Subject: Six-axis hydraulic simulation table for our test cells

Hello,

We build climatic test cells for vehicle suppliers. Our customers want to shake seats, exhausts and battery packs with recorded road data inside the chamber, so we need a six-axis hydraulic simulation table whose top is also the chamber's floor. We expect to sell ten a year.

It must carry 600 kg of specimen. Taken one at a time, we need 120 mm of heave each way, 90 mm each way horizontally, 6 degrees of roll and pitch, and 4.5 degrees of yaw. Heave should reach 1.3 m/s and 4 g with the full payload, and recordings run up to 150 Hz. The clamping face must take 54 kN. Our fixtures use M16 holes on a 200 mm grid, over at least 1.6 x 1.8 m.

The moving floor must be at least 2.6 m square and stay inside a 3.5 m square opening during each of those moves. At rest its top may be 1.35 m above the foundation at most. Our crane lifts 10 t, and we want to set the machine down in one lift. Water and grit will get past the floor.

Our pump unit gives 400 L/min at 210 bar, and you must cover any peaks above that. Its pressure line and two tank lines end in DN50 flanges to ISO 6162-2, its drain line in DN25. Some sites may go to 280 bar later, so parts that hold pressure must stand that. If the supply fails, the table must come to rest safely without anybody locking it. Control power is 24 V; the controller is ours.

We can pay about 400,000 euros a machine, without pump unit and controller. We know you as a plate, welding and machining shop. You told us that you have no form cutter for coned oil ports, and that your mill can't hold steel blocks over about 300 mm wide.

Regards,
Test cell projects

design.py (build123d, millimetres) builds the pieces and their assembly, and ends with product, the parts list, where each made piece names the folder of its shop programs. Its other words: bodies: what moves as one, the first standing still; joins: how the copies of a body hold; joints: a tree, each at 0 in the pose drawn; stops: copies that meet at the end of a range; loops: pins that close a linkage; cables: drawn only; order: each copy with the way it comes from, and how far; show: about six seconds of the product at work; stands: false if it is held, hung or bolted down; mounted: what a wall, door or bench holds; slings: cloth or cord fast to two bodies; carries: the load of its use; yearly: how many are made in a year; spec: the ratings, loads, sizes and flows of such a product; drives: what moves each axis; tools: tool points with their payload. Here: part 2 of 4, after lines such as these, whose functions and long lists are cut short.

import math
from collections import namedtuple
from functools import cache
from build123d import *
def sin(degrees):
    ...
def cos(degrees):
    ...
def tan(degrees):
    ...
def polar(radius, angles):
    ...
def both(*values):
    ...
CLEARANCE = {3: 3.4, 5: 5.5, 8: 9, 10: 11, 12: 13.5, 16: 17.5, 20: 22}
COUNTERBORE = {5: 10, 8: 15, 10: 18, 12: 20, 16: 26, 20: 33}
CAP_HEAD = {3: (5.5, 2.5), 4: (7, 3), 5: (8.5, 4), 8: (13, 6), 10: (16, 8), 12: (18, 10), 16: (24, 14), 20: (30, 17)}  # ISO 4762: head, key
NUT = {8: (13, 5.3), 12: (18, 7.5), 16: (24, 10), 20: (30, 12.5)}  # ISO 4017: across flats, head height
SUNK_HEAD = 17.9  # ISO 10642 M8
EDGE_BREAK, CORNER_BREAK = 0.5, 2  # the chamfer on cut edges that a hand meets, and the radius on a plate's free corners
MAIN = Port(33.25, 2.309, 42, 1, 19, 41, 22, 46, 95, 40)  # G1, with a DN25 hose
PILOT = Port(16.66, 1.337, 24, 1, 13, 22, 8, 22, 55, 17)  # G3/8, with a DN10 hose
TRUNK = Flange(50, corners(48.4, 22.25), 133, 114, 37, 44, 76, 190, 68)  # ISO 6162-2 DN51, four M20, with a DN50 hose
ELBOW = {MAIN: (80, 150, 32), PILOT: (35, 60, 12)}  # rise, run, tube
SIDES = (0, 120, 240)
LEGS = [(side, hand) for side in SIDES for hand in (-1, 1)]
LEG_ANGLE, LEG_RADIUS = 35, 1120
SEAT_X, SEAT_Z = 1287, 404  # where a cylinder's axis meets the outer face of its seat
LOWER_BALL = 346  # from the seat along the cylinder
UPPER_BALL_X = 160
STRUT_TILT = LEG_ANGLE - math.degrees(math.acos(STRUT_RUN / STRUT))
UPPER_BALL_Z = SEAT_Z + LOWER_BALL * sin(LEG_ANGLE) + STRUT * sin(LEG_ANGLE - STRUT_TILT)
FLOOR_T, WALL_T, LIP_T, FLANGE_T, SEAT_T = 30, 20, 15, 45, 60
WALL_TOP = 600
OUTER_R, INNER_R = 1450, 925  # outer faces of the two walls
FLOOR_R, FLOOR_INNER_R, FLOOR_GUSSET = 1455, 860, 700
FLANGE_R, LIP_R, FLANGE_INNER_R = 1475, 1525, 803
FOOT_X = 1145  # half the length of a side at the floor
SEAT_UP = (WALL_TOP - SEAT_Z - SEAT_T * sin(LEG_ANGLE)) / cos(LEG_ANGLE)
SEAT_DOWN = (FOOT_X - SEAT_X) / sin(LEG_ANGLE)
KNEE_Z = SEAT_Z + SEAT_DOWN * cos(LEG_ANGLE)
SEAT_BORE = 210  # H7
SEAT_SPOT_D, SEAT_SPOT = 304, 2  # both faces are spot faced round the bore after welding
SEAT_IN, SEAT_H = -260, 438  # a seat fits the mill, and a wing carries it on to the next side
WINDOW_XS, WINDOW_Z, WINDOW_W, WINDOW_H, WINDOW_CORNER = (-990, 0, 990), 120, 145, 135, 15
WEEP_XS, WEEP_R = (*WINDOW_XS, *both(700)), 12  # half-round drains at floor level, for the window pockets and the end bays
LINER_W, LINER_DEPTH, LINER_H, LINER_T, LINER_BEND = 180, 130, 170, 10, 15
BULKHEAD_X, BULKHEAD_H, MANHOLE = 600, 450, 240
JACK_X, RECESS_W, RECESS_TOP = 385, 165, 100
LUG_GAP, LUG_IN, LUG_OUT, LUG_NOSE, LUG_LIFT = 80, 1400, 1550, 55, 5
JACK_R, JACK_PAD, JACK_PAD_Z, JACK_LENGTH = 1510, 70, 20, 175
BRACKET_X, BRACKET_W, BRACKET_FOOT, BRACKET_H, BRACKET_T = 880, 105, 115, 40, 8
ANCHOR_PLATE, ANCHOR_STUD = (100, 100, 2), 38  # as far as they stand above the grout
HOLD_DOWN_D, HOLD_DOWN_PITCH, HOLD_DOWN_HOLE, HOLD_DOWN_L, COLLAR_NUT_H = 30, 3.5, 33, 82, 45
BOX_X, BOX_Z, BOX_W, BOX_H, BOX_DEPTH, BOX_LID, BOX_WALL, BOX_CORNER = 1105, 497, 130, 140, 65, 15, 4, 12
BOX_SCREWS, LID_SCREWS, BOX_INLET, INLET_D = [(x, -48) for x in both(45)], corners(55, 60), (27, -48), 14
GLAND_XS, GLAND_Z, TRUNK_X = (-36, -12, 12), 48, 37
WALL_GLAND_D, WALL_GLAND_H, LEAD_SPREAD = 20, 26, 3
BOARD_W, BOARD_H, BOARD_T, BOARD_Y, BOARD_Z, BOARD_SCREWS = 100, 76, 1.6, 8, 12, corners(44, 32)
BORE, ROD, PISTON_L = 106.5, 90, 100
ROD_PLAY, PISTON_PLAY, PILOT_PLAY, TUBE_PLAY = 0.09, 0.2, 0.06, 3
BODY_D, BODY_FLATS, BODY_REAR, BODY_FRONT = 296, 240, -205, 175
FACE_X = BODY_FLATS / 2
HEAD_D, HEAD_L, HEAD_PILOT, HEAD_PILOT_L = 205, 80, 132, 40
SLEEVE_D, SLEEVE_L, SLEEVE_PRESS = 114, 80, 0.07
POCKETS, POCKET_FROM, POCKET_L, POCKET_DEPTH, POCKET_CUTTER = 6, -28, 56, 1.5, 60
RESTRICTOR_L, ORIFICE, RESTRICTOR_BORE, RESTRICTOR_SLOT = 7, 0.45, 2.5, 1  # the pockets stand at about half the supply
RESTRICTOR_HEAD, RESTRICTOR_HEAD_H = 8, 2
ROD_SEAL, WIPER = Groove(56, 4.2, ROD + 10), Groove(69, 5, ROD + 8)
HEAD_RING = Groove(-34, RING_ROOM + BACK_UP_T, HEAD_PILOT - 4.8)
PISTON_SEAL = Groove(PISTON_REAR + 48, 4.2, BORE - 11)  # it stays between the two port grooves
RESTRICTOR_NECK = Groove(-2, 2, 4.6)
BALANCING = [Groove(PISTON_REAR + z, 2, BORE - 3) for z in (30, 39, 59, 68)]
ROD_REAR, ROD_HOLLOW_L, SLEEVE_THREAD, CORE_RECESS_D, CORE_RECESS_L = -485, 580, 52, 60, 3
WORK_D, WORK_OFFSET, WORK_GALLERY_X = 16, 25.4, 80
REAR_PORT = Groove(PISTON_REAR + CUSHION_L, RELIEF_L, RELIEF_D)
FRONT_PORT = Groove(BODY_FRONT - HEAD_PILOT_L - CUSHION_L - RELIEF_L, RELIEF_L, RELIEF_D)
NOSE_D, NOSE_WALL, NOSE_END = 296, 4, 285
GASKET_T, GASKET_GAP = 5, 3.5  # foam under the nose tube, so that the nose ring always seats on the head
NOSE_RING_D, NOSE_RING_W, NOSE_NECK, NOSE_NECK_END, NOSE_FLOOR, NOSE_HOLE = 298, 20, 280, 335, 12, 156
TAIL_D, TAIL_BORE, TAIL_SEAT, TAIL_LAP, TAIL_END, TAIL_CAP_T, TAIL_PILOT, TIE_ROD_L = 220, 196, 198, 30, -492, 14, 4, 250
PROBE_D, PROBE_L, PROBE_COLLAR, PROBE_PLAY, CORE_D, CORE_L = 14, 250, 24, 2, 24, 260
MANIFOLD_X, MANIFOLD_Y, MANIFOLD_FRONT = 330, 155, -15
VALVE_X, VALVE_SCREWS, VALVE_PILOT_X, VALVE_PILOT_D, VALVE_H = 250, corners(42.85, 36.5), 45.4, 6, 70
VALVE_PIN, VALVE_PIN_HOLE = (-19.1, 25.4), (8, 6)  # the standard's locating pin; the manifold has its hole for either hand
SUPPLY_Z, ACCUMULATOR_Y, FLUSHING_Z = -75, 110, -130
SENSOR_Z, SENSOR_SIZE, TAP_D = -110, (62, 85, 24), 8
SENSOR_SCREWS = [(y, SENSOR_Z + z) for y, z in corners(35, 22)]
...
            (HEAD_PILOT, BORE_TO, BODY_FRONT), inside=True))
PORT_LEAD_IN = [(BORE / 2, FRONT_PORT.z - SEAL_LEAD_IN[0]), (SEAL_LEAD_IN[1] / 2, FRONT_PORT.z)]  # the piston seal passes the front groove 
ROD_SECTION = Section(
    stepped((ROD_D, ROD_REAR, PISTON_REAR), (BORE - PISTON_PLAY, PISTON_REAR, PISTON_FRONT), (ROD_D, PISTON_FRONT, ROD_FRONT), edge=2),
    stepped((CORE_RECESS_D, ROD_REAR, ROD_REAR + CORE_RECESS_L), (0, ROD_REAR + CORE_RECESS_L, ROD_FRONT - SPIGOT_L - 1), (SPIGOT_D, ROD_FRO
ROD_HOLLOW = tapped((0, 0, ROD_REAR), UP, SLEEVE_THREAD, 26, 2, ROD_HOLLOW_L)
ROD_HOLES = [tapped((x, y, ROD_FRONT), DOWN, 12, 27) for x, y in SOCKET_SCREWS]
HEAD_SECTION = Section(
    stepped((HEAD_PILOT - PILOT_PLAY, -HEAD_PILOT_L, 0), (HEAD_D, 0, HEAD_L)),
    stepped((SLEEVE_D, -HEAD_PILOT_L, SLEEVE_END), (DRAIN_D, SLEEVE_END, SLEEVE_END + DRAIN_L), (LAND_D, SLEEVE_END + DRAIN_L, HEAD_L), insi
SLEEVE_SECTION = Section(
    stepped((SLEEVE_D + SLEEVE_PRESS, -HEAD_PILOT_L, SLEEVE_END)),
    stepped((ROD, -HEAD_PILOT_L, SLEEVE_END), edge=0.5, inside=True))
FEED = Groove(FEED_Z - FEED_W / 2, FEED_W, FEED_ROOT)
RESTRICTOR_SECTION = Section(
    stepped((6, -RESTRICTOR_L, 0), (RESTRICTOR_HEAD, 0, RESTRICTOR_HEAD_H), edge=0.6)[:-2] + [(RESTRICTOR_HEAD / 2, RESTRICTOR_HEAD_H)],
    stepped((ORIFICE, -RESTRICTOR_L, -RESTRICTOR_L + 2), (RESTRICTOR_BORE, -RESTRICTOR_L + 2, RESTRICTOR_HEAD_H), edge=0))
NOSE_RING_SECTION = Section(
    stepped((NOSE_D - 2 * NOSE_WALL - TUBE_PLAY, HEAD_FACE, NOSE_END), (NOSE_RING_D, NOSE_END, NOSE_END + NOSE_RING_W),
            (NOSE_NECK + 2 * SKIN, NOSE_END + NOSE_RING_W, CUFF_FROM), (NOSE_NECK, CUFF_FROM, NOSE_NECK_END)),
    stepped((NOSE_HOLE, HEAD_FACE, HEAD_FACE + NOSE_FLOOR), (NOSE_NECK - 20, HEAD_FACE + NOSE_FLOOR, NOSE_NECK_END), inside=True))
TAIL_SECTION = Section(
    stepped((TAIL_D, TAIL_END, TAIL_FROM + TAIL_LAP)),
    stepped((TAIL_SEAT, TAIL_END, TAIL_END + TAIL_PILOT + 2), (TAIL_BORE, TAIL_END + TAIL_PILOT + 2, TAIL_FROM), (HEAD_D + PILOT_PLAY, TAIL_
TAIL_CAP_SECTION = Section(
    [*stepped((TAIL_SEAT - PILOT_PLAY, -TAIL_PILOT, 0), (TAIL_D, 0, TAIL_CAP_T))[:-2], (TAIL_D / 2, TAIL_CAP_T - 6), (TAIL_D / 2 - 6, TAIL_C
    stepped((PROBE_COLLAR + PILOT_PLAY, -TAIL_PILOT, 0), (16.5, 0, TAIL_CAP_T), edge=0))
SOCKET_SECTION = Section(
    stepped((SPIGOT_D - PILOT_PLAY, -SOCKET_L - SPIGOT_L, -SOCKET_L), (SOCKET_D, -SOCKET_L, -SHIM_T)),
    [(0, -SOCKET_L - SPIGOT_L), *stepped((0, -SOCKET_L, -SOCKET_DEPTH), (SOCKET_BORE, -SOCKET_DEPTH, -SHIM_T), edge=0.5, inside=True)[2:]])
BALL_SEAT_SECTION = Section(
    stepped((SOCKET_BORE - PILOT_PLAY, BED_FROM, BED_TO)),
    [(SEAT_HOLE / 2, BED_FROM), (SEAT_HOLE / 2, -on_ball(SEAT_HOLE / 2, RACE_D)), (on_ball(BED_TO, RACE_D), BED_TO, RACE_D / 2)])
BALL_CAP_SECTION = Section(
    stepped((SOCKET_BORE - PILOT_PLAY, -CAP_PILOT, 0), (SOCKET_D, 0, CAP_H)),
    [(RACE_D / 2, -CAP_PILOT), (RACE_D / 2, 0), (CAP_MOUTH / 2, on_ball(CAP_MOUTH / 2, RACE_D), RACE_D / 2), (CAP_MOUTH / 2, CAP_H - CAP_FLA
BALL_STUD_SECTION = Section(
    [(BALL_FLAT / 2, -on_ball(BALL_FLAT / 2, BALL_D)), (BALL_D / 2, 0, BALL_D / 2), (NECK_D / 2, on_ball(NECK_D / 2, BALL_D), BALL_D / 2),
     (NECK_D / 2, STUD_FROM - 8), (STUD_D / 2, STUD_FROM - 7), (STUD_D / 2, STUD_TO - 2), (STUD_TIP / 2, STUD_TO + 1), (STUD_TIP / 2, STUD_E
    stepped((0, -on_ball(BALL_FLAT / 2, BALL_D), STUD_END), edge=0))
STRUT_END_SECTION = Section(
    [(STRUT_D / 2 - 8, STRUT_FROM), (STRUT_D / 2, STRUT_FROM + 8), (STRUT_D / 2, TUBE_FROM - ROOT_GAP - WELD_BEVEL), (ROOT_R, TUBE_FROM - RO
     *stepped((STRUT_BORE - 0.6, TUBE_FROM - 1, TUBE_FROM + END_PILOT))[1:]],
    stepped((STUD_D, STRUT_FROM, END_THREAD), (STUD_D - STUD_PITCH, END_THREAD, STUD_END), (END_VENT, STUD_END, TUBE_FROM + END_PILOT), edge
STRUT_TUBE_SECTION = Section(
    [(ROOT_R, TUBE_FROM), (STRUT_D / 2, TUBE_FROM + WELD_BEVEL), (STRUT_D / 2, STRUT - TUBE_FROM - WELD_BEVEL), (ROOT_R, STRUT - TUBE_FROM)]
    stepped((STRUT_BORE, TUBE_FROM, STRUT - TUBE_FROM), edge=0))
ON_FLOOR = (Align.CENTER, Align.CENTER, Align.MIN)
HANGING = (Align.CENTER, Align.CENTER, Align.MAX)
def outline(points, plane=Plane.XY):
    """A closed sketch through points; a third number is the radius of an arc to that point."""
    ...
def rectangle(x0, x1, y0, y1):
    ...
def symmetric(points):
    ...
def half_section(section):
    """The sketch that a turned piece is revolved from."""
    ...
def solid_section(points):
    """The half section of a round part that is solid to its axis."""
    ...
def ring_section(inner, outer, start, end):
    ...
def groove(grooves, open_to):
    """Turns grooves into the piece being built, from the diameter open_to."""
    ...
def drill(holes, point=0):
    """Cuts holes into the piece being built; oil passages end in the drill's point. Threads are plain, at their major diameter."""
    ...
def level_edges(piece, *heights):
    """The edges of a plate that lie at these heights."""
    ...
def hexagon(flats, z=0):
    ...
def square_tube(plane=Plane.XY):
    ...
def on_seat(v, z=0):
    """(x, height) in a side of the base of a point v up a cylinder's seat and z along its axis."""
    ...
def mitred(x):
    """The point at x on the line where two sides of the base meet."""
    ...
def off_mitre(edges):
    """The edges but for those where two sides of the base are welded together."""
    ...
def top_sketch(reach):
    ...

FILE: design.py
@cache
def make_drip_lip():
    with BuildPart() as lip:
        extrude(top_sketch(LIP_R), LIP_T)
        ledge = [edge for edge in level_edges(lip, LIP_T) if max(abs(edge.center().X), -edge.center().Y) > FLANGE_R]
        chamfer(off_mitre(level_edges(lip, 0) + ledge), EDGE_BREAK)
    return lip.part


@cache
def make_floor_plate():
    end = FOOT_X + FLOOR_R - OUTER_R
    with BuildPart() as plate:
        extrude(outline(symmetric([(end, -FLOOR_R), mitred(end), mitred(end - 150), (FLOOR_GUSSET, -FLOOR_INNER_R)])), FLOOR_T)
        fillet(plate.edges().filter_by(Axis.Z).group_by(Axis.Y)[0], CORNER_BREAK)
        chamfer(off_mitre(level_edges(plate, FLOOR_T)), EDGE_BREAK)
        drill(FLOOR_HOLES)
    return plate.part


@cache
def make_outer_wall():
    notch = [(JACK_X - RECESS_W / 2, FLOOR_T), (JACK_X - RECESS_W / 2, RECESS_TOP), (JACK_X + RECESS_W / 2, RECESS_TOP), (JACK_X + RECESS_W / 2, FLOOR_T)]
    with BuildPart() as wall:
        with BuildSketch():
            add(outline(symmetric([*notch, (FOOT_X, FLOOR_T), (FOOT_X, KNEE_Z), on_seat((WALL_TOP - SEAT_Z) / cos(LEG_ANGLE))])))
            with Locations(*[(x, WINDOW_Z) for x in WINDOW_XS]):
                RectangleRounded(WINDOW_W, WINDOW_H, WINDOW_CORNER, mode=Mode.SUBTRACT)
            with Locations(*[(x, FLOOR_T) for x in WEEP_XS]):
                Circle(WEEP_R, mode=Mode.SUBTRACT)
        extrude(amount=WALL_T)
        free = [edge for edge in level_edges(wall, 0, WALL_T) if FLOOR_T + 1 < edge.center().Y < WALL_TOP - 1]  # foot and top are welded
        chamfer([edge for edge in free if edge.center().Z > 1 or abs(edge.center().X) < FOOT_X - 1], EDGE_BREAK)  # and so are the backs of the ends
        drill(WALL_HOLES)
    return wall.part


@cache
def make_inner_wall():
    end = FOOT_X - WALL_T
    points = [(end, FLOOR_T), (end, KNEE_Z + WALL_T * tan(LEG_ANGLE)), on_seat(SEAT_DOWN, SEAT_T), on_seat(SEAT_UP, SEAT_T)]
    with BuildPart() as wall:
        extrude(outline(symmetric(points)), WALL_T)
    return wall.part


SEAT_OUTLINE = (SEAT_IN, OUTER_R - WALL_T - LEG_RADIUS, SEAT_DOWN, SEAT_DOWN + SEAT_H)


@cache
def make_cylinder_seat():
    with BuildPart() as seat:
        extrude(rectangle(*SEAT_OUTLINE), SEAT_T)
        Cylinder(SEAT_BORE / 2, SEAT_T, align=ON_FLOOR, mode=Mode.SUBTRACT)
        with Locations((0, 0, 0), (0, 0, SEAT_T - SEAT_SPOT)):
            Cylinder(SEAT_SPOT_D / 2, SEAT_SPOT, align=ON_FLOOR, mode=Mode.SUBTRACT)
        drill(SEAT_HOLES + SEAT_TOOLING)
    return seat.part


@cache
def make_seat_wing():
    edges = (SEAT_DOWN, SEAT_DOWN + SEAT_H)
    with BuildPart() as wing:
        extrude(outline([*((SEAT_IN, v) for v in edges), *((on_seat(v)[0] * tan(30) - LEG_RADIUS + 1, v) for v in edges[::-1])]), SEAT_T)
    return wing.part


@cache
def make_end_plate():
    with BuildPart() as plate:
        extrude(rectangle(math.ceil(FOOT_X * tan(30)), OUTER_R - WALL_T, FLOOR_T, KNEE_Z), WALL_T)
    return plate.part


@cache
def make_bulkhead():
    with BuildPart() as plate:
        with BuildSketch():
            add(rectangle(INNER_R, OUTER_R - WALL_T, FLOOR_T, FLOOR_T + BULKHEAD_H))
            with Locations(((INNER_R + OUTER_R - WALL_T) / 2, FLOOR_T + BULKHEAD_H / 2)):
                Circle(MANHOLE / 2, mode=Mode.SUBTRACT)
        extrude(amount=WALL_T)
    return plate.part


@cache
def make_pocket_liner():
    with BuildPart() as liner:
        with BuildSketch() as plan:
            Rectangle(LINER_W + 2 * LINER_T, LINER_DEPTH + LINER_T, align=(Align.CENTER, Align.MIN))
            fillet(plan.vertices().group_by(Axis.Y)[-1], LINER_BEND + LINER_T)
            RectangleRounded(LINER_W, 2 * LINER_DEPTH, LINER_BEND, mode=Mode.SUBTRACT)
        extrude(amount=LINER_H)
    return liner.part


@cache
def make_jack_lug():
    top = RECESS_TOP - LUG_LIFT
    points = [(LUG_IN, FLOOR_T), (FLOOR_R, FLOOR_T), (FLOOR_R, LUG_LIFT), (LUG_OUT, LUG_LIFT), (LUG_OUT, LUG_NOSE), (FLANGE_R, top), (LUG_IN, top)]
    with BuildPart() as lug:
        extrude(outline(points), WALL_T)
    return lug.part


@cache
def make_jack_pad():
    with BuildPart() as pad:
        Box(LUG_GAP, JACK_PAD, FLOOR_T, align=ON_FLOOR)
        drill(JACK_HOLES)
    return pad.part


@cache
def make_floor_bracket():
    angle = [(0, 0), (BRACKET_FOOT, 0), (BRACKET_FOOT, BRACKET_T), (BRACKET_T, BRACKET_T), (BRACKET_T, BRACKET_H), (0, BRACKET_H)]
    with BuildPart() as bracket:
        extrude(outline(angle, Plane.YZ), BRACKET_W / 2, both=True)
        drill(BRACKET_HOLES)
    return bracket.part


# ================================================================ cylinder
@cache
def make_cylinder_body():
    with BuildPart() as body:
        revolve(half_section(BODY_SECTION), Axis.Z)
        groove([REAR_PORT, FRONT_PORT], ROD)
        revolve(solid_section(PORT_LEAD_IN), Axis.Z, mode=Mode.SUBTRACT)
        with BuildPart(Plane.XY.offset(BODY_REAR), mode=Mode.INTERSECT) as flats:
            Box(BODY_FLATS, BODY_FLATS, BODY_FRONT - BODY_REAR, align=ON_FLOOR)
            chamfer(flats.edges().group_by(Axis.Z)[0], EDGE_BREAK)
        drill([hole for hole in BODY_HOLES if hole.along != INWARD], JIG_POINT)
        drill([hole for hole in BODY_HOLES if hole.along == INWARD], DRILL_POINT)
    return body.part


@cache
def make_piston_rod():
    with BuildPart() as rod:
        revolve(half_section(ROD_SECTION), Axis.Z)
        groove([PISTON_SEAL, *BALANCING], BORE)
        drill([ROD_HOLLOW, *ROD_HOLES])
    return rod.part


@cache
def make_bearing_head():
    with BuildPart() as head:
        revolve(half_section(HEAD_SECTION), Axis.Z)
        groove([ROD_SEAL, WIPER], ROD)
        groove([HEAD_RING], HEAD_PILOT)
        drill(HEAD_HOLES)
    return head.part


@cache
def make_bearing_sleeve():
    with BuildPart() as sleeve:
        revolve(half_section(SLEEVE_SECTION), Axis.Z)
        groove([FEED], SLEEVE_D + 1)
        with Locations((0, 0, POCKET_FROM)), PolarLocations(ROD / 2 + POCKET_DEPTH - POCKET_CUTTER / 2, POCKETS):
            Cylinder(POCKET_CUTTER / 2, POCKET_L, align=ON_FLOOR, mode=Mode.SUBTRACT)
        drill(SLEEVE_HOLES)
    return sleeve.part


@cache
def make_restrictor():
    with BuildPart() as jet:
        revolve(half_section(RESTRICTOR_SECTION), Axis.Z)
        groove([RESTRICTOR_NECK], 7)
        with Locations((0, 0, RESTRICTOR_HEAD_H)):
            Box(2 * RESTRICTOR_HEAD, RESTRICTOR_SLOT, RESTRICTOR_SLOT, align=HANGING, mode=Mode.SUBTRACT)
    return jet.part


@cache
def tube(d, wall, start, end):
    with BuildPart() as length:
        revolve(ring_section(d - 2 * wall, d, start, end), Axis.Z)
    return length.part


@cache
def make_nose_tube():
    with BuildPart() as cover:
        revolve(ring_section(NOSE_D - 2 * NOSE_WALL, NOSE_D, SEAT_T - SEAT_SPOT + GASKET_GAP, NOSE_END), Axis.Z)
        drill(NOSE_TUBE_HOLES)
    return cover.part


@cache
def make_nose_ring():
    with BuildPart() as ring:
        revolve(half_section(NOSE_RING_SECTION), Axis.Z)
        drill(NOSE_HOLES)
    return ring.part


@cache
def make_tail_tube():
    with BuildPart() as cover:
        revolve(half_section(TAIL_SECTION), Axis.Z)
    return cover.part


@cache
def make_tail_cap():
    with BuildPart() as cap:
        revolve(half_section(TAIL_CAP_SECTION), Axis.Z)
        drill(TAIL_HOLES)
    return cap.part


@cache
def make_valve_manifold():
    with BuildPart() as block:
        with BuildSketch(Plane.XY.offset(BODY_REAR)):
            add(rectangle(FACE_X, MANIFOLD_X, -MANIFOLD_Y, MANIFOLD_Y))
        extrude(amount=MANIFOLD_FRONT - BODY_REAR)
        chamfer(block.edges(), EDGE_BREAK)
        drill(MANIFOLD_HOLES, DRILL_POINT)
    return block.part


# ================================================================ ball joints and struts
@cache
def make_ball_socket():
    with BuildPart() as socket:
        revolve(half_section(SOCKET_SECTION), Axis.Z)
        groove([BOOT_SEAT], SOCKET_D + 1)
        drill(SOCKET_HOLES + TOMMY_HOLES)
    return socket.part


@cache
def make_ball_seat():
    with BuildPart() as seat:
        revolve(half_section(BALL_SEAT_SECTION), Axis.Z)
    return seat.part


@cache
def make_ball_cap():
    with BuildPart() as cap:
        revolve(half_section(BALL_CAP_SECTION), Axis.Z)
        drill(CAP_HOLES + GREASE_HOLES)
    return cap.part


@cache
def make_ball_stud():
    with BuildPart() as stud:
        revolve(half_section(BALL_STUD_SECTION), Axis.Z)
        with BuildSketch(Plane.XZ):
            with Locations(*[(x, FLATS_FROM + FLATS_L / 2) for x in both((STUD_FLATS + NECK_D) / 2)]):
                RectangleRounded(NECK_D, FLATS_L, FLATS_R)
        extrude(amount=NECK_D, both=True, mode=Mode.SUBTRACT)
    return stud.part


@cache
def make_socket_flange():
    with BuildPart() as flange:
        Box(PAD_L, PAD_W, PAD_T, align=ON_FLOOR)
        with Locations((0, 0, PAD_T)):
            Cylinder(SPIGOT_D / 2, SPIGOT_L + 1, align=HANGING, mode=Mode.SUBTRACT)
        drill(PAD_HOLES)
    return flange.part


@cache
def make_strut_end():
    with BuildPart() as end:
        revolve(half_section(STRUT_END_SECTION), Axis.Z)
    return end.part


@cache
def make_strut_tube():
    with BuildPart() as length:
        revolve(half_section(STRUT_TUBE_SECTION), Axis.Z)
    return length.part


# ================================================================ table and deck
@cache
def make_table_half():
    with BuildPart() as plate:
        extrude(rectangle(0, TABLE_X + LEDGE, -TABLE_Y - LEDGE, TABLE_Y + LEDGE), TABLE_T - PANEL_T)
        extrude(rectangle(0, TABLE_X, -TABLE_Y, TABLE_Y), TABLE_T)
        chamfer([edge for edge in level_edges(plate, 0, TABLE_T) if edge.center().X > 1], EDGE_BREAK)
        drill(TABLE_HOLES)
    return plate.part


@cache
def make_side_panel():
    with BuildPart() as panel:
        extrude(rectangle(TABLE_X + PANEL_GAP, DECK, -DECK, DECK), PANEL_T)
        chamfer(level_edges(panel, 0, PANEL_T), EDGE_BREAK)
        drill(SIDE_PANEL_HOLES)
    return panel.part


@cache
def make_end_panel():
    with BuildPart() as panel:
        extrude(rectangle(-TABLE_X, TABLE_X, TABLE_Y + PANEL_GAP, DECK), PANEL_T)
        chamfer(level_edges(panel, 0, PANEL_T), EDGE_BREAK)
        drill(END_PANEL_HOLES)
    return panel.part


RIM_SECTION = [(y, k * z) for k in (-1, 1) for y, z in (
    (-RIM_WEB / 2, RIM_H / 2 - RIM_FLANGE), (-RIM_W / 2, RIM_H / 2 - RIM_FLANGE), (-RIM_W / 2, RIM_H / 2),
    (RIM_INNER, RIM_H / 2), (RIM_INNER, RIM_H / 2 - RIM_FLANGE), (RIM_WEB / 2, RIM_H / 2 - RIM_FLANGE))[::-k]]


@cache
def make_rim_beam():
    with BuildPart() as beam:
        extrude(outline(RIM_SECTION, Plane.YZ), DECK, both=True)
        extrude(outline(symmetric([(DECK, -RIM_W / 2), (DECK - RIM_W, RIM_W / 2)])), RIM_H, both=True, mode=Mode.INTERSECT)
        drill(RIM_HOLES)
        chamfer(beam.edges().filter_by(GeomType.CIRCLE), EDGE_BREAK)
    return beam.part


STIFFENER = (STIFFENER_W, (RIM_W - RIM_WEB) / 2, RIM_H - 2 * RIM_FLANGE)


@cache
def make_rim_stiffener():
    with BuildPart() as bar:
        Box(*STIFFENER)
    return bar.part


@cache
def make_rim_pad():
    with BuildPart() as pad:
        Box(*FOOT_PAD, align=ON_FLOOR)
        with Locations((0, 0, FOOT_PAD[2])):
            Box(FOOT_PAD_SLOT[0], FOOT_PAD[1], FOOT_PAD_SLOT[1], align=HANGING, mode=Mode.SUBTRACT)
    return pad.part


@cache
def make_drum_segment():
    with BuildPart() as shell:
        with BuildSketch(Plane.XZ):
            add(rectangle(DRUM_R - DRUM_T, DRUM_R, 0, DRUM_H))
        revolve(axis=Axis.Z, revolution_arc=120 - 2 * DRUM_GAP)
    return shell.part


@cache
def make_joint_plate():
    with BuildPart() as plate:
        extrude(rectangle(-CHEEK_W / 2, CHEEK_W / 2, BLOCK_H - DRUM_H, BLOCK_H), CHEEK_T)
        drill(CHEEK_HOLES)
    return plate.part


@cache
def make_hub_tube():
    return tube(HUB_D, HUB_WALL, 0, DRUM_H)


@cache
def make_belly_plate():
    with BuildPart() as plate:
        with BuildSketch():
            Circle(TABLE_X)
            Circle(HUB_D / 4, mode=Mode.SUBTRACT)
            with Locations(*BELLY_HOLES):
                Circle(BELLY_HOLE_D / 2, mode=Mode.SUBTRACT)
        extrude(amount=BELLY_T)
    return plate.part


def truss(start, knee, end, tip, bays, thickness=RIB_T, bar=TRUSS_BAR):
    """A rib from start to end under the table, tapering to the depth tip at knee, with two triangular windows a bay, or one where it is shallow."""
    depth = lambda x: DRUM_H + (tip - DRUM_H) * (x - start) / (knee - start)
    xs = [start + bar / 2 + (knee - start - bar) * i / bays for i in range(bays + 1)]
    top, low = [(x, -bar / 2) for x in xs], [(x, bar / 2 - depth(x)) for x in xs]
    with BuildPart() as rib:
        with BuildSketch():
            add(outline([(start, 0), (start, -DRUM_H), (knee, -tip), (end, -tip), (end, 0)]))
            for i in range(bays):
                for triangle in ((top[i], low[i], top[i + 1]), (low[i], low[i + 1], top[i + 1]))[: 1 + (depth(xs[i + 1]) > DRUM_H / 2)]:
                    with BuildSketch(mode=Mode.SUBTRACT) as window:
                        add(outline(list(triangle)))
                        offset(amount=-bar / 2, kind=Kind.INTERSECTION)
                        fillet(window.vertices(), TRUSS_CORNER)
        extrude(amount=thickness)
    return rib.part


@cache
def make_joint_rib():
    return truss(HUB_D / 2, CHEEK_R - CHEEK_T, CHEEK_R - CHEEK_T, DRUM_H, 2)


@cache
def make_drum_rib():
    end = on_ball(RIB_T / 2, 2 * (DRUM_R - DRUM_T))
    return truss(HUB_D / 2, end, end, DRUM_H, 2)


@cache
def make_drum_gusset():
    back = on_ball(GUSSET_T / 2, 2 * (DRUM_R - DRUM_T))
    with BuildPart() as gusset:
        with BuildSketch():
            add(outline([(GUSSET_HEAD_R, 0), (GUSSET_TOE_R, GUSSET_TOE_H - DRUM_H), (GUSSET_TOE_R, -DRUM_H), (back, -DRUM_H), (back, 0)]))
        extrude(amount=GUSSET_T)
    return gusset.part


def outrigger(kind, bays, thickness=RIB_T, bar=TRUSS_BAR):
    small, large = sorted(abs(f(OUTRIGGERS[kind][0])) for f in (sin, cos))
    reach = lambda r: (r - thickness / 2 * small) / large
    return truss(DRUM_R, reach(RIM_R - RIM_INNER - 10), reach(WEB_R), OUTRIGGER_TIP, bays, thickness, bar)


@cache
def make_side_outrigger():
    return outrigger("side", 1)


@cache
def make_front_outrigger():
    return outrigger("front", 2, FRONT_T, FRONT_BAR)


@cache
def make_rear_outrigger():
    return outrigger("rear", 1)


def block_half_width(height):
    return BLOCK_FACE[0] + (height - BLOCK_FACE[1]) * tan(LEG_ANGLE)


@cache
def make_joint_block():
    with BuildPart() as block:
        extrude(outline(symmetric([(block_half_width(y), y) for y in (BLOCK_FOOT, BLOCK_H)])), BLOCK_L)
        drill(BLOCK_HOLES)
        for slot in DOWEL_SLOTS:
            with BuildSketch(Plane(slot.at, UP, slot.along)):
                SlotOverall(DOWEL_SLOT_L, slot.d)
            extrude(amount=slot.depth, mode=Mode.SUBTRACT)
    return block.part


@cache
def make_pickup_block():
    with BuildPart() as block:
        Box(*MOUNT, align=ON_FLOOR)
        drill(MOUNT_HOLES)
    return block.part


@cache
def make_buffer_plate():
    width, height, thickness = BUFFER_PLATE
    with BuildPart() as plate:
        with BuildSketch() as face:
            Rectangle(width, height, align=(Align.CENTER, Align.MAX))
            fillet(face.vertices().group_by(Axis.Y)[0], 40)
        extrude(amount=thickness)
        drill(BUFFER_HOLES)
    return plate.part


BUFFER_SECTION = Section(
    [(BUFFER_D / 2, 0), (BUFFER_D / 2, BUFFER_L - BUFFER_NOSE_L), (BUFFER_NOSE_D / 2, BUFFER_L - BUFFER_NOSE_L), (BUFFER_NOSE_D / 2, BUFFER_L - 8), (BUFFER_NOSE_D / 2 - 8, BUFFER_L, 8)],
    stepped((CLEARANCE[20], 0, BUFFER_L), edge=0))


@cache
def make_buffer():
    with BuildPart() as buffer:
        revolve(half_section(BUFFER_SECTION), Axis.Z)
    return buffer.part


# ================================================================ oil rails and service manifold
@cache
def make_rail_bracket():
    with BuildPart() as plate:
        with BuildSketch() as face:
            add(rectangle(OUTER_R + RAIL_BRACKET_GAP, OUTER_R + RAIL_BRACKET[0], RAIL_Z - RAIL_BRACKET[1] / 2, RAIL_Z + RAIL_BRACKET[1] / 2))
            fillet(face.vertices().group_by(Axis.X)[-1], 30)
            for z, size in LINES.values():
                with Locations((RAIL_R, RAIL_Z + z + PIPE_PLAY / 2)):
                    Circle((PIPES[size][0] + PIPE_PLAY) / 2, mode=Mode.SUBTRACT)
        extrude(amount=BRACKET_T)
        chamfer([edge for side in plate.faces().filter_by(Plane.XY) for edge in side.outer_wire().edges()], EDGE_BREAK)
        drill(RAIL_BRACKET_HOLES)
    return plate.part


@cache
def make_rail_lug():
    with BuildPart() as lug:
        extrude(rectangle(OUTER_R, OUTER_R + RAIL_LUG[0], RAIL_Z - RAIL_LUG[1] / 2, RAIL_Z + RAIL_LUG[1] / 2), WALL_T)
        drill(RAIL_LUG_HOLES)
    return lug.part


PIPE_END = RAIL_HALF + PIPE_SOCKET - PIPE_GAP


@cache
def make_main_pipe():
    return tube(*PIPES[MAIN], -PIPE_END, PIPE_END)


@cache
def make_pilot_pipe():
    return tube(*PIPES[PILOT], -PIPE_END, PIPE_END)


@cache
def make_rail_block():
    with BuildPart() as block:
        Box(*RAIL_BLOCK)
        chamfer(block.edges(), EDGE_BREAK)
        drill(PIPE_SOCKETS)
        drill(RAIL_BLOCK_HOLES, DRILL_POINT)
    return block.part

@cache
def make_feed_block():
    with BuildPart() as block:
        extrude(rectangle(-RAIL_BLOCK[0] / 2, RAIL_BLOCK[0] / 2, -FEED_FACE, FEED_BACK), RAIL_BLOCK[2] / 2, both=True)
        chamfer(block.edges(), EDGE_BREAK)
        drill(PIPE_SOCKETS)
        drill(FEED_BLOCK_HOLES, DRILL_POINT)
    return block.part


@cache
def make_service_manifold():
    with BuildPart() as block:
        Box(*STATION)
        chamfer(block.edges(), EDGE_BREAK)
        drill(STATION_HOLES, JIG_POINT)
    return block.part


RACK_LENGTHS = {"foot": RACK_FOOT, "post": BOTTLE_CLAMP_Z - RACK / 2 - POST_Z, "leg": STATION_Z - POST_Z, "mast": MAST_TOP - POST_Z, "tie": RACK_SPAN}


def rack_tube(kind, holes=(), open_ends=()):
    with BuildPart() as length:
        extrude(square_tube(), RACK_LENGTHS[kind])
        if open_ends:
            chamfer(level_edges(length, *open_ends), EDGE_BREAK)
        drill(holes)
    return length.part


@cache
def make_rack_sole():
    with BuildPart() as plate:
        Box(*SOLE, align=ON_FLOOR)
        fillet(plate.edges().filter_by(Axis.Z), CORNER_BREAK)
        chamfer(level_edges(plate, 0, SOLE[2]), EDGE_BREAK)
        drill(SOLE_HOLES)
    return plate.part


@cache
def make_rack_foot():
    return rack_tube("foot", open_ends=(0, RACK_FOOT))


@cache
def make_rack_post():
    return rack_tube("post", RACK_POST_HOLES)


@cache
def make_rack_leg():
    return rack_tube("leg", open_ends=[RACK_LENGTHS["leg"]])


@cache
def make_rack_mast():
    return rack_tube("mast", RACK_MAST_HOLES, open_ends=[RACK_LENGTHS["mast"]])


@cache
def make_rack_tie():
    return rack_tube("tie")


@cache
def make_rack_bar():
    with BuildPart() as bar:
        extrude(square_tube(Plane.YZ), RACK_BAR / 2, both=True)
        chamfer(bar.edges().filter_by(Plane.YZ), EDGE_BREAK)
        drill(RACK_BAR_HOLES)
    return bar.part


BRACE_L = RACK_SPAN / cos(BRACE_ANGLE)


@cache
def make_rack_brace():
    lean = RACK * tan(BRACE_ANGLE)
    with BuildPart() as brace:
        extrude(square_tube(Plane.YZ), BRACE_L, both=True)
        ends = [(-BRACE_L / 2 - lean, -RACK), (BRACE_L / 2 - lean, -RACK), (BRACE_L / 2 + lean, RACK), (-BRACE_L / 2 + lean, RACK)]
        extrude(outline(ends), RACK, both=True, mode=Mode.INTERSECT)
    return brace.part


@cache
def make_rack_bearer():
    with BuildPart() as bar:
        Box(RACK - 4 * RACK_WALL, 2 * RACK_Y - RACK, BEARER_T, align=ON_FLOOR)
        drill(BEARER_HOLES)
    return bar.part


@cache
def make_pilot_block():
    with BuildPart() as block:
        Box(*PILOT_BLOCK, align=(Align.CENTER, Align.MIN, Align.CENTER))
        chamfer(block.edges(), EDGE_BREAK)
        drill(PILOT_BLOCK_HOLES, DRILL_POINT)
    return block.part


@cache
def make_junction_board():
    with BuildPart() as board:
        Box(BOARD_W, BOARD_H, BOARD_T, align=ON_FLOOR)
        drill(straight(BOARD_SCREWS, BOARD_T, 3.2, BOARD_T))
    return board.part


# ================================================================ bought parts
@cache
def cap_screw(d, length):
    head, key = CAP_HEAD[d]
    with BuildPart() as screw:
        revolve(solid_section([(d / 2, -length), (d / 2, 0), (head / 2, 0), (head / 2, d)]), Axis.Z)
        extrude(hexagon(key, d), -0.55 * d, mode=Mode.SUBTRACT)
    return screw.part


@cache
def sunk_screw(length):
    with BuildPart() as screw:
        revolve(solid_section([(4, -length), (4, 4 - SUNK_HEAD / 2), (SUNK_HEAD / 2, 0)]), Axis.Z)
        extrude(hexagon(5), -3.5, mode=Mode.SUBTRACT)
    return screw.part


@cache
def hex_bolt(d, length):
    with BuildPart() as bolt:
        Cylinder(d / 2, length, align=HANGING)
        extrude(hexagon(NUT[d][0]), NUT[d][1])
    return bolt.part


@cache
def hex_nut(d, height):
    with BuildPart() as nut:
        extrude(hexagon(NUT[d][0]), height)
        Cylinder(d / 2, height, align=ON_FLOOR, mode=Mode.SUBTRACT)
    return nut.part


@cache
def lock_nut(d, hexagon_h, height):
    with BuildPart() as nut:
        extrude(hexagon(NUT[d][0]), hexagon_h)
        Cylinder(0.47 * NUT[d][0], height, align=ON_FLOOR)
        Cylinder(d / 2, height, align=ON_FLOOR, mode=Mode.SUBTRACT)
    return nut.part


@cache
def pin(d, start, end, edge=0.6):
    with BuildPart() as rod:
        revolve(solid_section(stepped((d, start, end), edge=edge)), Axis.Z)
    return rod.part


@cache
def plug(d, length):
    with BuildPart() as screw:
        Cylinder(d / 2, length, align=HANGING)
        extrude(hexagon(d / 2), -length / 2, mode=Mode.SUBTRACT)
    return screw.part


@cache
def o_ring(bore, cord):
    with BuildPart() as ring:
        Torus((bore + cord) / 2, cord / 2)
    return ring.part


@cache
def seal(at, rubs_on):
    """A seal that leaves room beside it in its groove, and is pressed 0.7 against what it rubs on."""
    inner, outer = sorted((at.d, rubs_on + math.copysign(1.4, rubs_on - at.d)))
    return tube(outer, (outer - inner) / 2, at.z + 0.15 * at.width, at.z + 0.85 * at.width)


@cache
def make_anchor():
    with BuildPart() as anchor:
        Box(*ANCHOR_PLATE, align=ON_FLOOR)
        Cylinder(10, ANCHOR_STUD, align=ON_FLOOR)
    return anchor.part


@cache
def make_hold_down_stud():
    with BuildPart() as stud:
        revolve(solid_section(stepped((HOLD_DOWN_HOLE - PILOT_PLAY, 0, FLOOR_T - 4), (HOLD_DOWN_D, FLOOR_T - 4, HOLD_DOWN_L))), Axis.Z)
    return stud.part


@cache
def make_hold_down_nut():
    with BuildPart() as nut:
        Cylinder(29, 6, align=ON_FLOOR)
        extrude(hexagon(46), COLLAR_NUT_H)
        Cylinder(HOLD_DOWN_D / 2, COLLAR_NUT_H, align=ON_FLOOR, mode=Mode.SUBTRACT)
    return nut.part


@cache
def make_grease_nipple():
    with BuildPart() as nipple:
        revolve(solid_section([(3, -5), (3, 3), (2.2, 5), (3.2, 7.5), (2, 10)]), Axis.Z)
        extrude(hexagon(7), 3)
    return nipple.part


@cache
def make_ball_shim():
    with BuildPart() as shim:
        revolve(ring_section(SOCKET_BORE + 1, SOCKET_D - 2, -SHIM_T, 0), Axis.Z)
        drill(straight(CAP_SCREWS, 0, CLEARANCE[10], SHIM_T))
    return shim.part


@cache
def make_jack_screw():
    with BuildPart() as screw:
        Cylinder(12, JACK_LENGTH - 20, align=ON_FLOOR)
        extrude(hexagon(19, JACK_LENGTH - 20), 20)
    return screw.part


@cache
def make_jackbolt_nut():
    with BuildPart() as nut:
        revolve(ring_section(STUD_D, JACKNUT_D, STRUT_FROM - JACKNUT_H, STRUT_FROM), Axis.Z)
        with BuildSketch(Plane.XY.offset(STRUT_FROM - JACKNUT_H)):
            with Locations(*JACKBOLTS):
                RegularPolygon(7, 6)
        extrude(amount=-9)
    return nut.part


def gaiter(cuff, cuff_d, folds, start, pitch, root, crest, collar, flare=()):
    """Folds that run from a cuff on a socket's axis to a collar on the strut, which leans by STRUT_TILT; flare: (z, inner radius) after the cuff."""
    zigzag = [(start + pitch * i / 2, root if i % 2 else crest) for i in range(2 * folds + 1)]
    rim = zigzag[-1][0] + 5
    rows = [*((z, cuff_d / 2 + SKIN, 0) for z in cuff), *((z, r + SKIN, 0) for z, r in flare), *((z, r, 1) for z, r in zigzag), (rim, crest, 1), *((z, STRUT_D / 2 + SKIN, 1) for z in collar)]
    room = [(cuff[0] - 1, cuff_d / 2, 0), (cuff[1], cuff_d / 2, 0), *((z, r, 0) for z, r in flare), *((z, r - FOLD_WALL, 1) for z, r in zigzag), (rim - 2, crest - SKIN, 1),
            (collar[0] - 2, STRUT_D / 2, 1), (collar[1] + 1, STRUT_D / 2, 1)]
    with BuildPart() as cloth:
        for sections, mode in ((rows, Mode.ADD), (room, Mode.SUBTRACT)):
            for z, radius, lean in sections:
                with BuildSketch(Plane.XY.rotated((lean * STRUT_TILT, 0, 0)).offset(z)):
                    Circle(radius)
            loft(ruled=True, mode=mode)
    return cloth.part


@cache
def make_bellows():
    return gaiter(CUFF, NOSE_NECK, FOLDS, FOLDS_FROM, FOLD_PITCH, FOLD_ROOT, FOLD_CREST, COLLAR)


@cache
def make_ball_boot():
    return gaiter(BOOT_CUFF, BOOT_SEAT.d, BOOT_FOLDS, BOOT_FROM, BOOT_PITCH, BOOT_ROOT, BOOT_CREST, BOOT_COLLAR, [(BOOT_SEAT.z + BOOT_SEAT.width, SOCKET_D / 2 + 1)])


@cache
def band_clamp(over):
    d = over + 2 * SKIN
    with BuildPart() as band:
        revolve(ring_section(d, d + 2 * BAND_T, -BAND_W / 2, BAND_W / 2), Axis.Z)
        with Locations((0, d / 2 + BAND_T / 2 + 4, 0)):
            Box(22, 8, BAND_W)
    return band.part


def stub(size):
    """The threaded end, the sealing collar and the hexagon of a part that screws into an oil port."""
    Cylinder(size.d / 2, size.stub, align=HANGING)
    Cylinder(size.seat / 2 - 1.2, 2 * size.seat_l)
    extrude(hexagon(size.flats, size.seat_l), size.stub - size.seat_l)


def flange_plate():
    """The four-bolt flange of a part that is screwed onto a flange port."""
    with BuildSketch() as face:
        RectangleRounded(TRUNK.length, TRUNK.width, 30)
        with Locations(*TRUNK.screws):
            Circle(CLEARANCE[20] / 2, mode=Mode.SUBTRACT)
    return face.sketch


@cache
def make_trunk_hose_end():
    with BuildPart() as fitting:
        extrude(flange_plate(), TRUNK.t)
        revolve(solid_section(stepped((TRUNK.ferrule - 14, TRUNK.t, TRUNK.reach / 2), (TRUNK.ferrule, TRUNK.reach / 2, TRUNK.reach), edge=0)), Axis.Z)
        Cylinder(TRUNK.bore / 2, TRUNK.reach, align=ON_FLOOR, mode=Mode.SUBTRACT)
    return fitting.part


BOTTLE_PORT = tapped((0, 0, BOTTLE_FLANGE_H), DOWN, BOTTLE_THREAD[0], BOTTLE_STUB + 6, BOTTLE_THREAD[1])


@cache
def make_bottle_flange():
    with BuildPart() as flange:
        extrude(flange_plate(), TRUNK.t)
        Cylinder(TRUNK.ferrule / 2, BOTTLE_FLANGE_H, align=ON_FLOOR)
        drill([BOTTLE_PORT, *straight([(0, 0)], BOTTLE_FLANGE_H, TRUNK.d, BOTTLE_FLANGE_H)])
    return flange.part


@cache
def hose_end(size):
    with BuildPart() as fitting:
        stub(size)
        Cylinder(size.d / 2, size.reach / 2, align=ON_FLOOR)
        extrude(hexagon(size.flats, size.stub + 4), size.stub)
        revolve(ring_section(size.bore, size.ferrule, size.reach / 2, size.reach), Axis.Z)
        Cylinder(size.bore / 2, 2 * size.reach, mode=Mode.SUBTRACT)
    return fitting.part


@cache
def hose_elbow(size):
    rise, run, pipe = ELBOW[size]
    bend = rise / 2
    with BuildPart() as fitting:
        stub(size)
        with Locations(Plane((run, 0, rise), z_dir=OUTWARD)):
            Cylinder(size.ferrule / 2, run / 2, align=HANGING)
        for d, mode in ((pipe, Mode.ADD), (size.bore, Mode.SUBTRACT)):
            with BuildLine(Plane.XZ) as path:
                Line((0, -size.stub), (0, rise - bend))
                RadiusArc((0, rise - bend), (bend, rise), bend)
                Line((bend, rise), (run, rise))
            with BuildSketch(Plane.XY.offset(-size.stub)):
                Circle(d / 2)
            sweep(path=path.wire(), mode=mode)
    return fitting.part


def gas_valve(end):
    return [(GAS_VALVE[0] / 2, end), (GAS_VALVE[0] / 2, end + GAS_VALVE[1])]


@cache
def make_line_accumulator():
    r, edge, seam = ACCUMULATOR_D / 2, ACCUMULATOR_EDGE, (ACCUMULATOR_STEM + ACCUMULATOR_L) / 2
    with BuildPart() as shell:
        stub(MAIN)
        revolve(solid_section([(17, MAIN.stub), (17, ACCUMULATOR_STEM), (r - edge, ACCUMULATOR_STEM), (r, ACCUMULATOR_STEM + edge, edge),
                               (r, seam - 5), (r + 1.5, seam - 3), (r + 1.5, seam + 3), (r, seam + 5),
                               (r, ACCUMULATOR_L - edge), (r - edge, ACCUMULATOR_L, edge), *gas_valve(ACCUMULATOR_L)]), Axis.Z)
        drill([plain((0, 0, -MAIN.stub), UP, 14, ACCUMULATOR_STEM)])
    return shell.part


@cache
def make_bottle():
    r, neck, start = BOTTLE_D / 2, 35, 90
    top, tip = gas_valve(BOTTLE_L)
    with BuildPart() as shell:
        revolve(solid_section([(BOTTLE_THREAD[0] / 2, -BOTTLE_STUB), (BOTTLE_THREAD[0] / 2, 0), (neck, 0), (neck, start), (r, start + on_ball(neck, BOTTLE_D), r),
                               (r, BOTTLE_L - on_ball(top[0], BOTTLE_D)), (*top, r), tip]), Axis.Z)
        extrude(hexagon(75, 10), 25)
        drill([plain((0, 0, -BOTTLE_STUB), UP, TRUNK.bore, 120)])
    return shell.part


@cache
def make_bottle_cap():
    with BuildPart() as cap:
        revolve(solid_section([(25, 0), (25, 45), (15, 55, 10)]), Axis.Z)
        Cylinder(12, 24, align=ON_FLOOR, mode=Mode.SUBTRACT)
    return cap.part


@cache
def make_gas_cap():
    with BuildPart() as cap:
        revolve(solid_section([(15, 0), (15, GAS_VALVE[1] + 1), (13, GAS_VALVE[1] + 3)]), Axis.Z)
        Cylinder(GAS_VALVE[0] / 2, GAS_VALVE[1] + 1, align=ON_FLOOR, mode=Mode.SUBTRACT)
    return cap.part


SADDLE_Y = RACK / 2 - RACK_Y


@cache
def make_bottle_clamp():
    with BuildPart() as clamp:
        with BuildSketch():
            Circle(BOTTLE_D / 2 + 3)
            with Locations((0, SADDLE_Y)):
                Rectangle(90, 40, align=(Align.CENTER, Align.MIN))
            Rectangle(BOTTLE_D + 44, 36)  # the ears of the band's two screws
            Circle(BOTTLE_D / 2, mode=Mode.SUBTRACT)
        extrude(amount=15, both=True)
        drill([tapped((0, SADDLE_Y, 0), (0, 1, 0), 8, 14)])
    return clamp.part


VALVE_PILOT_H = 55


@cache
def make_servo_valve():
    with BuildPart() as valve:
        Box(110, 100, VALVE_H, align=ON_FLOOR)
        with Locations((0, 0, VALVE_H / 2)):
            Cylinder(28, 160, rotation=(90, 0, 0))
        with Locations((0, 0, VALVE_H)):
            Box(58, 64, VALVE_PILOT_H, align=ON_FLOOR)
            Cylinder(11, VALVE_PILOT_H + 22, align=ON_FLOOR)
        with Locations(VALVE_PIN):
            Cylinder(3, 4, align=HANGING)
        drill(straight(VALVE_SCREWS, VALVE_H, CLEARANCE[10], VALVE_H, sink=(COUNTERBORE[10], 5)))
        drill([plain((x, y, 0), UP, WORK_D, 20) for x, y in polar(WORK_OFFSET, range(0, 360, 90))])
        drill([plain((x, 0, 0), UP, VALVE_PILOT_D, 10) for x in both(VALVE_PILOT_X)])
    return valve.part


@cache
def make_pressure_sensor():
    with BuildPart() as sensor:
        Box(*SENSOR_SIZE, align=ON_FLOOR)
        fillet(sensor.edges().filter_by(Axis.Z), 4)
        drill(straight([(z - SENSOR_Z, -y) for y, z in SENSOR_SCREWS], SENSOR_SIZE[2], CLEARANCE[5], SENSOR_SIZE[2]))
        drill([plain((0, y, 0), UP, 4, 8) for y in both(WORK_OFFSET)])
    return sensor.part


@cache
def make_flushing_plug():
    with BuildPart() as screw:
        stub(MAIN)
        revolve(solid_section([(30, MAIN.seat_l), (30, 22), (26, 26)]), Axis.Z)
        extrude(hexagon(12, 26), -8, mode=Mode.SUBTRACT)
    return screw.part


@cache
def make_test_point():
    with BuildPart() as point:
        stub(PILOT)
        Cylinder(9, 30, align=ON_FLOOR)
    return point.part


@cache
def make_pilot_filter():
    with BuildPart() as bowl:
        stub(MAIN)
        revolve(solid_section([(40, MAIN.stub), (40, 230), (15, 255, 25)]), Axis.Z)
        Cylinder(FILTER_NOSE_D / 2, FILTER_NOSE_L, align=HANGING)
        drill([plain((0, 0, -FILTER_NOSE_L), UP, 10, FILTER_NOSE_L)])
        revolve(ring_section(FILTER_NOSE_D, MAIN.bore, -MAIN.stub, 0), Axis.Z, mode=Mode.SUBTRACT)
    return bowl.part


SOLENOID = (0, SHUT_OFF[1] / 2 + 120, SHUT_OFF[2] / 2)
OUTLET_FACES = [Plane((x, 0, SHUT_OFF[2]), (0, 1, 0), UP) for x in both(SHUT_OFF_OUTLETS)[::-1]]
OUTLET_HOLES = [hole for face in OUTLET_FACES for hole in flange_port(face, 60)]


@cache
def make_shut_off_valve():
    """Store and dump ports below, two outlets on top; at one side its solenoids for low and high pressure, the store's gauge and its bleed screw."""
    with BuildPart() as valve:
        Box(*SHUT_OFF, align=ON_FLOOR)
        with Locations(Plane((0, SHUT_OFF[1] / 2, SOLENOID[2]), OUTWARD, (0, 1, 0))):
            with Locations(*[(x, 0) for x in both(36)]):
                Cylinder(28, 90, align=ON_FLOOR)
            with Locations((0, 0, 90)):
                Box(130, 50, 30, align=ON_FLOOR)
            with Locations((-130, 0)):
                Cylinder(8, 40, align=ON_FLOOR)
                with Locations((0, 0, 65)):
                    Cylinder(32, 30, rotation=(90, 0, 0))
            with Locations((130, 0)):
                Cylinder(14, 45, align=ON_FLOOR)
        drill([*OUTLET_HOLES, *straight(SHUT_OFF_SCREWS, SHUT_OFF[2], CLEARANCE[20], SHUT_OFF[2]),
               plain((SHUT_OFF_WAYS, 0, 0), UP, TRUNK.d, 50), plain((-SHUT_OFF_WAYS, 0, 0), UP, DUMP_D, 50)])
    return valve.part


PILOT_VALVE_H, PILOT_SOLENOID = 100, 200
PILOT_INLET = port((40, 0, 65), INWARD, MAIN, MAIN.bore, 40)


@cache
def make_pilot_valve():
    with BuildPart() as valve:
        stub(MAIN)
        with Locations((0, 0, MAIN.stub)):
            Box(80, 80, PILOT_VALVE_H, align=ON_FLOOR)
            Cylinder(25, PILOT_SOLENOID - MAIN.stub, align=ON_FLOOR)
        drill([*PILOT_INLET, plain((0, 0, -MAIN.stub), UP, 18, 50)])
    return valve.part


STOP_GLANDS, STOP_THREADS = [(x, -58, 28) for x in both(15)], [tapped((0, y, 0), UP, 5, 12) for y in STOP_SCREWS]


@cache
def make_stop_button():
    with BuildPart() as station:
        Box(72, 80, 55, align=ON_FLOOR)
        revolve(solid_section([(11, 55), (11, 70), (20, 70), (20, 80), (12, 88, 8)]), Axis.Z)
        with Locations(*[Plane(at, z_dir=(0, 1, 0)) for at in STOP_GLANDS]):
            Cylinder(9, 20, align=ON_FLOOR)  # glands for the solenoids' cables
        with Locations(Plane((0, 0, 28), z_dir=(0, 1, 0))):
            Cylinder(6, 54, align=ON_FLOOR)  # M12 plug for the cabinet's
        drill(STOP_THREADS)
    return station.part


CORE_THREAD = (ROD_REAR + CORE_RECESS_L, ROD_REAR + CORE_RECESS_L + 18)


@cache
def make_lvdt_core():
    outside = stepped((CORE_RECESS_D - 1, ROD_REAR, CORE_THREAD[0]), (SLEEVE_THREAD, *CORE_THREAD), (CORE_D, CORE_THREAD[1], ROD_REAR + CORE_L), edge=0)
    with BuildPart() as core:
        revolve(half_section(Section(outside, stepped((PROBE_D + PROBE_PLAY, ROD_REAR, ROD_REAR + CORE_L), edge=0))), Axis.Z)
        extrude(hexagon(19, ROD_REAR), 10, mode=Mode.SUBTRACT)
    return core.part


PROBE_PLUG = TAIL_END - TAIL_CAP_T - 26


@cache
def make_lvdt_probe():
    with BuildPart() as probe:
        revolve(solid_section(stepped((13, PROBE_PLUG, PROBE_PLUG + 14), (16, PROBE_PLUG + 14, TAIL_END), (PROBE_COLLAR, TAIL_END, TAIL_END + 3),
                                      (PROBE_D, TAIL_END + 3, TAIL_END + PROBE_L), edge=0)), Axis.Z)
    return probe.part


PICKUP_H = 42


@cache
def make_accelerometer():
    with BuildPart() as pickup:
        Cylinder(3, 9, align=HANGING)
        extrude(hexagon(27), 8)
        revolve(solid_section(stepped((26, 8, 32), (12, 32, PICKUP_H), edge=0)), Axis.Z)
    return pickup.part


@cache
def make_load_cell():
    with BuildPart() as cell:
        revolve(solid_section(stepped((CELL_D, 0, 20), (CELL_D - 14, 20, CELL_L - 20), (CELL_D, CELL_L - 20, CELL_L))), Axis.Z)
        drill([tapped((0, 0, 0), UP, 20, 30)])
    return cell.part


def box_sketch(inset=0, z=0):
    with BuildSketch(Plane.XY.offset(z)) as sketch:
        RectangleRounded(BOX_W - 2 * inset, BOX_H - 2 * inset, BOX_CORNER - inset)
        if inset:
            with Locations(*LID_SCREWS):
                Circle(8, mode=Mode.SUBTRACT)
    return sketch.sketch


BOARD_POSTS = [(x, y + BOARD_Y) for x, y in BOARD_SCREWS]
BOX_THREADS = [*(tapped((x, y, BOARD_Z), DOWN, 3, 6, depth=8) for x, y in BOARD_POSTS), *(tapped((x, y, BOX_DEPTH), DOWN, 4, 12) for x, y in LID_SCREWS),
               *(tapped((x, -BOX_H / 2, GLAND_Z), (0, 1, 0), d, BOX_WALL, 1.5, through=True) for x, d in [*((x, 12) for x in GLAND_XS), (TRUNK_X, 16)])]


@cache
def make_junction_box():
    with BuildPart() as box:
        extrude(box_sketch(), BOX_DEPTH)
        extrude(box_sketch(BOX_WALL, BOX_WALL), BOX_DEPTH, mode=Mode.SUBTRACT)
        with Locations(*BOARD_POSTS):
            Cylinder(3.5, BOARD_Z, align=ON_FLOOR)
        drill(BOX_THREADS + straight(BOX_SCREWS, BOX_WALL, CLEARANCE[5], BOX_WALL) + straight([BOX_INLET], BOX_WALL, INLET_D, BOX_WALL))
    return box.part


@cache
def make_junction_lid():
    with BuildPart() as lid:
        extrude(box_sketch(), BOX_LID)
        fillet(lid.edges().group_by(Axis.Z)[-1], 3)
        extrude(box_sketch(BOX_WALL), BOX_LID - BOX_WALL, mode=Mode.SUBTRACT)
        drill(straight(LID_SCREWS, BOX_LID, 4.5, BOX_LID, sink=(8, 5)))
    return lid.part


GLAND_H = 22


@cache
def make_cable_gland():
    with BuildPart() as gland:
        revolve(solid_section([(6, -8), (6, 5.5), (8.4, 5.5), (8.4, 16), (6, GLAND_H)]), Axis.Z)
        extrude(hexagon(15), 3.5)
        Cylinder(3.25, 2 * GLAND_H, mode=Mode.SUBTRACT)
    return gland.part


@cache
def make_wall_gland():
    with BuildPart() as gland:
        revolve(solid_section([(WALL_GLAND_D / 2, -15), (WALL_GLAND_D / 2, 6), (13, 6), (13, 20), (10, WALL_GLAND_H)]), Axis.Z)
        extrude(hexagon(24), 4)
        with Locations(*[(x, 0) for x in both(LEAD_SPREAD)]):
            Cylinder(2.6, 2 * WALL_GLAND_H, mode=Mode.SUBTRACT)
    return gland.part


@cache
def make_trunk_socket():
    with BuildPart() as socket:
        revolve(solid_section(stepped((16, -8, 0), (18, 0, GLAND_H), edge=0)), Axis.Z)
        extrude(hexagon(20), 4)
        drill([plain((0, 0, GLAND_H), DOWN, 14, 10)])
    return socket.part


# ================================================================ where every copy stands
def frame(at, z, x=None):
    return Location(Plane(at, x_dir=x, z_dir=z))


def point(place, *xyz):
    return (place * Pos(*xyz)).position


def way(place, *xyz):
    return (point(place, *xyz) - place.position).normalized()


def mouths(place, holes, sunk=0):
    """Where screws stand in holes: on the floor of the counterbore, or sunk by so much."""
    return [place * frame(h.at, -Vector(h.along)) * Pos(0, 0, -sunk - (h.sink[1] if isinstance(h.sink, tuple) else 0)) for h in holes]


def inside_rack(place, holes):
    """Where screws stand on the inside of a rack tube's wall."""
    return each(mouths(place, holes[::2], RACK_WALL), FLIP)


def pattern(places, points, z=0):
    return [place * Pos(x, y, z) for place in places for x, y in points]


def each(places, *moves):
    return [place * move for place in places for move in moves]


def upright(r):
    """A plate that stands along a side, its back r from the centre."""
    return frame((0, -r, 0), (0, -1, 0), (1, 0, 0))


def across(x, thickness):
    """A plate that stands square to a side, its middle at x."""
    return frame((x + thickness / 2, 0, 0), (-1, 0, 0), (0, -1, 0))


def radial(angle, thickness=RIB_T):
    return Rot(0, 0, angle) * frame((0, thickness / 2, UNDER_Z), (0, -1, 0), (1, 0, 0))


def ball_frame(at, axis, strut):
    """At a ball's centre: z along its socket, turned so that the strut leans about x."""
    return frame(at, axis, axis.cross(strut).normalized())


FLIP, HALF_TURN, LEAN = Rot(180, 0, 0), Rot(0, 0, 180), Rot(STRUT_TILT, 0, 0)
sides = [Rot(0, 0, side) for side in SIDES]
hands = [hand for _, hand in LEGS]
legs = [Rot(0, 0, side) * frame((hand * SEAT_X, -LEG_RADIUS, SEAT_Z), (-hand * cos(LEG_ANGLE), 0, sin(LEG_ANGLE)), (0, -1, 0)) for side, hand in LEGS]
seats = [leg if hand > 0 else leg * Pos(0, 0, SEAT_T) * FLIP for leg, hand in zip(legs, hands)]
lower_balls = [point(leg, 0, 0, LOWER_BALL) for leg in legs]
upper_balls = [point(Rot(0, 0, side), hand * UPPER_BALL_X, -LEG_RADIUS, UPPER_BALL_Z) for side, hand in LEGS]
lower = [ball_frame(a, way(leg, *UP), b - a) for leg, a, b in zip(legs, lower_balls, upper_balls)]
upper = [ball_frame(b, way(leg, *DOWN), a - b) for leg, a, b in zip(legs, lower_balls, upper_balls)]
joints = lower + upper
studs = each(joints, LEAN)
# Heads and valves go in turned on the left-hand legs, so that pressure and pilot always enter from above.
turned = [leg if hand > 0 else leg * HALF_TURN for leg, hand in zip(legs, hands)]
heads = each(turned, Pos(0, 0, BODY_FRONT), Pos(0, 0, BODY_REAR) * Rot(0, 180, 0))
tail_caps = each(legs, Pos(0, 0, TAIL_END) * FLIP)
valves = [leg * frame((VALVE_X, 0, BODY_REAR), DOWN, (hand, 0, 0)) for leg, hand in zip(legs, hands)]
line_accumulators = each(legs, *(frame((VALVE_X, y, BODY_REAR), DOWN) for y in both(ACCUMULATOR_Y)))
socket_flanges = each(upper, Pos(0, 0, -SOCKET_L - PAD_T))
blocks = each(sides, upright(CHEEK_R) * Pos(0, UPPER_BALL_Z))
halves = [Rot(0, 0, turn) * Pos(0, 0, UNDER_Z) for turn in (0, 180)]
panels = each(halves, Pos(0, 0, TABLE_T - PANEL_T))
rims = [Rot(0, 0, turn) * Pos(0, -RIM_R, RIM_Z) for turn in (0, 180, 90, 270)]
buffers = [Pos(x, y, RIM_Z - RIM_H / 2) * Rot(0, 0, turn) * upright(-BUFFER_PLATE[2] / 2) for x, y, turn in BUFFERS]
buffer_fronts, buffer_backs = each(buffers, Pos(0, -BUFFER_DROP, BUFFER_PLATE[2])), each(buffers, Pos(0, -BUFFER_DROP) * FLIP)
floor_brackets = each(sides, *(Pos(x, -FLOOR_R, ANCHOR_PLATE[2]) * HALF_TURN for x in both(BRACKET_X)))
jacks = each(sides, *(Pos(x, -JACK_R) for x in both(JACK_X)))
boxes = [Rot(0, 0, side) * upright(OUTER_R) * Pos(hand * BOX_X, BOX_Z) for side, hand in LEGS]
rails = [Rot(0, 0, side) * Pos(0, -RAIL_R, RAIL_Z) for side in RAIL_SIDES]
rail_ends = [(rail * Pos(0, 0, -PIPE_PLAY / 2), hand) for rail in rails for hand in (-1, 1)]  # a block hangs on its pipes while it is welded
station = Rot(0, 0, RAIL_SIDES[0]) * Pos(0, -STATION_R)
manifold = station * Pos(0, 0, STATION_Z + STATION[2] / 2)
bottle_flanges = [manifold * Location(face) for face in BOTTLE_FACES]
bottles = each(bottle_flanges, Pos(0, 0, BOTTLE_FLANGE_H))
soles = [station * Pos(0, y, ANCHOR_PLATE[2]) for y in both(SOLE_Y)]
posts, mast, rack_bar = [station * Pos(x, -RACK_Y, POST_Z) for x in both(RACK_X)], station * Pos(-RACK_X, RACK_Y, POST_Z) * Rot(0, 0, 90), station * Pos(0, -RACK_Y, BOTTLE_CLAMP_Z)
pilot_block = mast * Pos(0, RACK / 2, PILOT_BLOCK_Z - POST_Z)
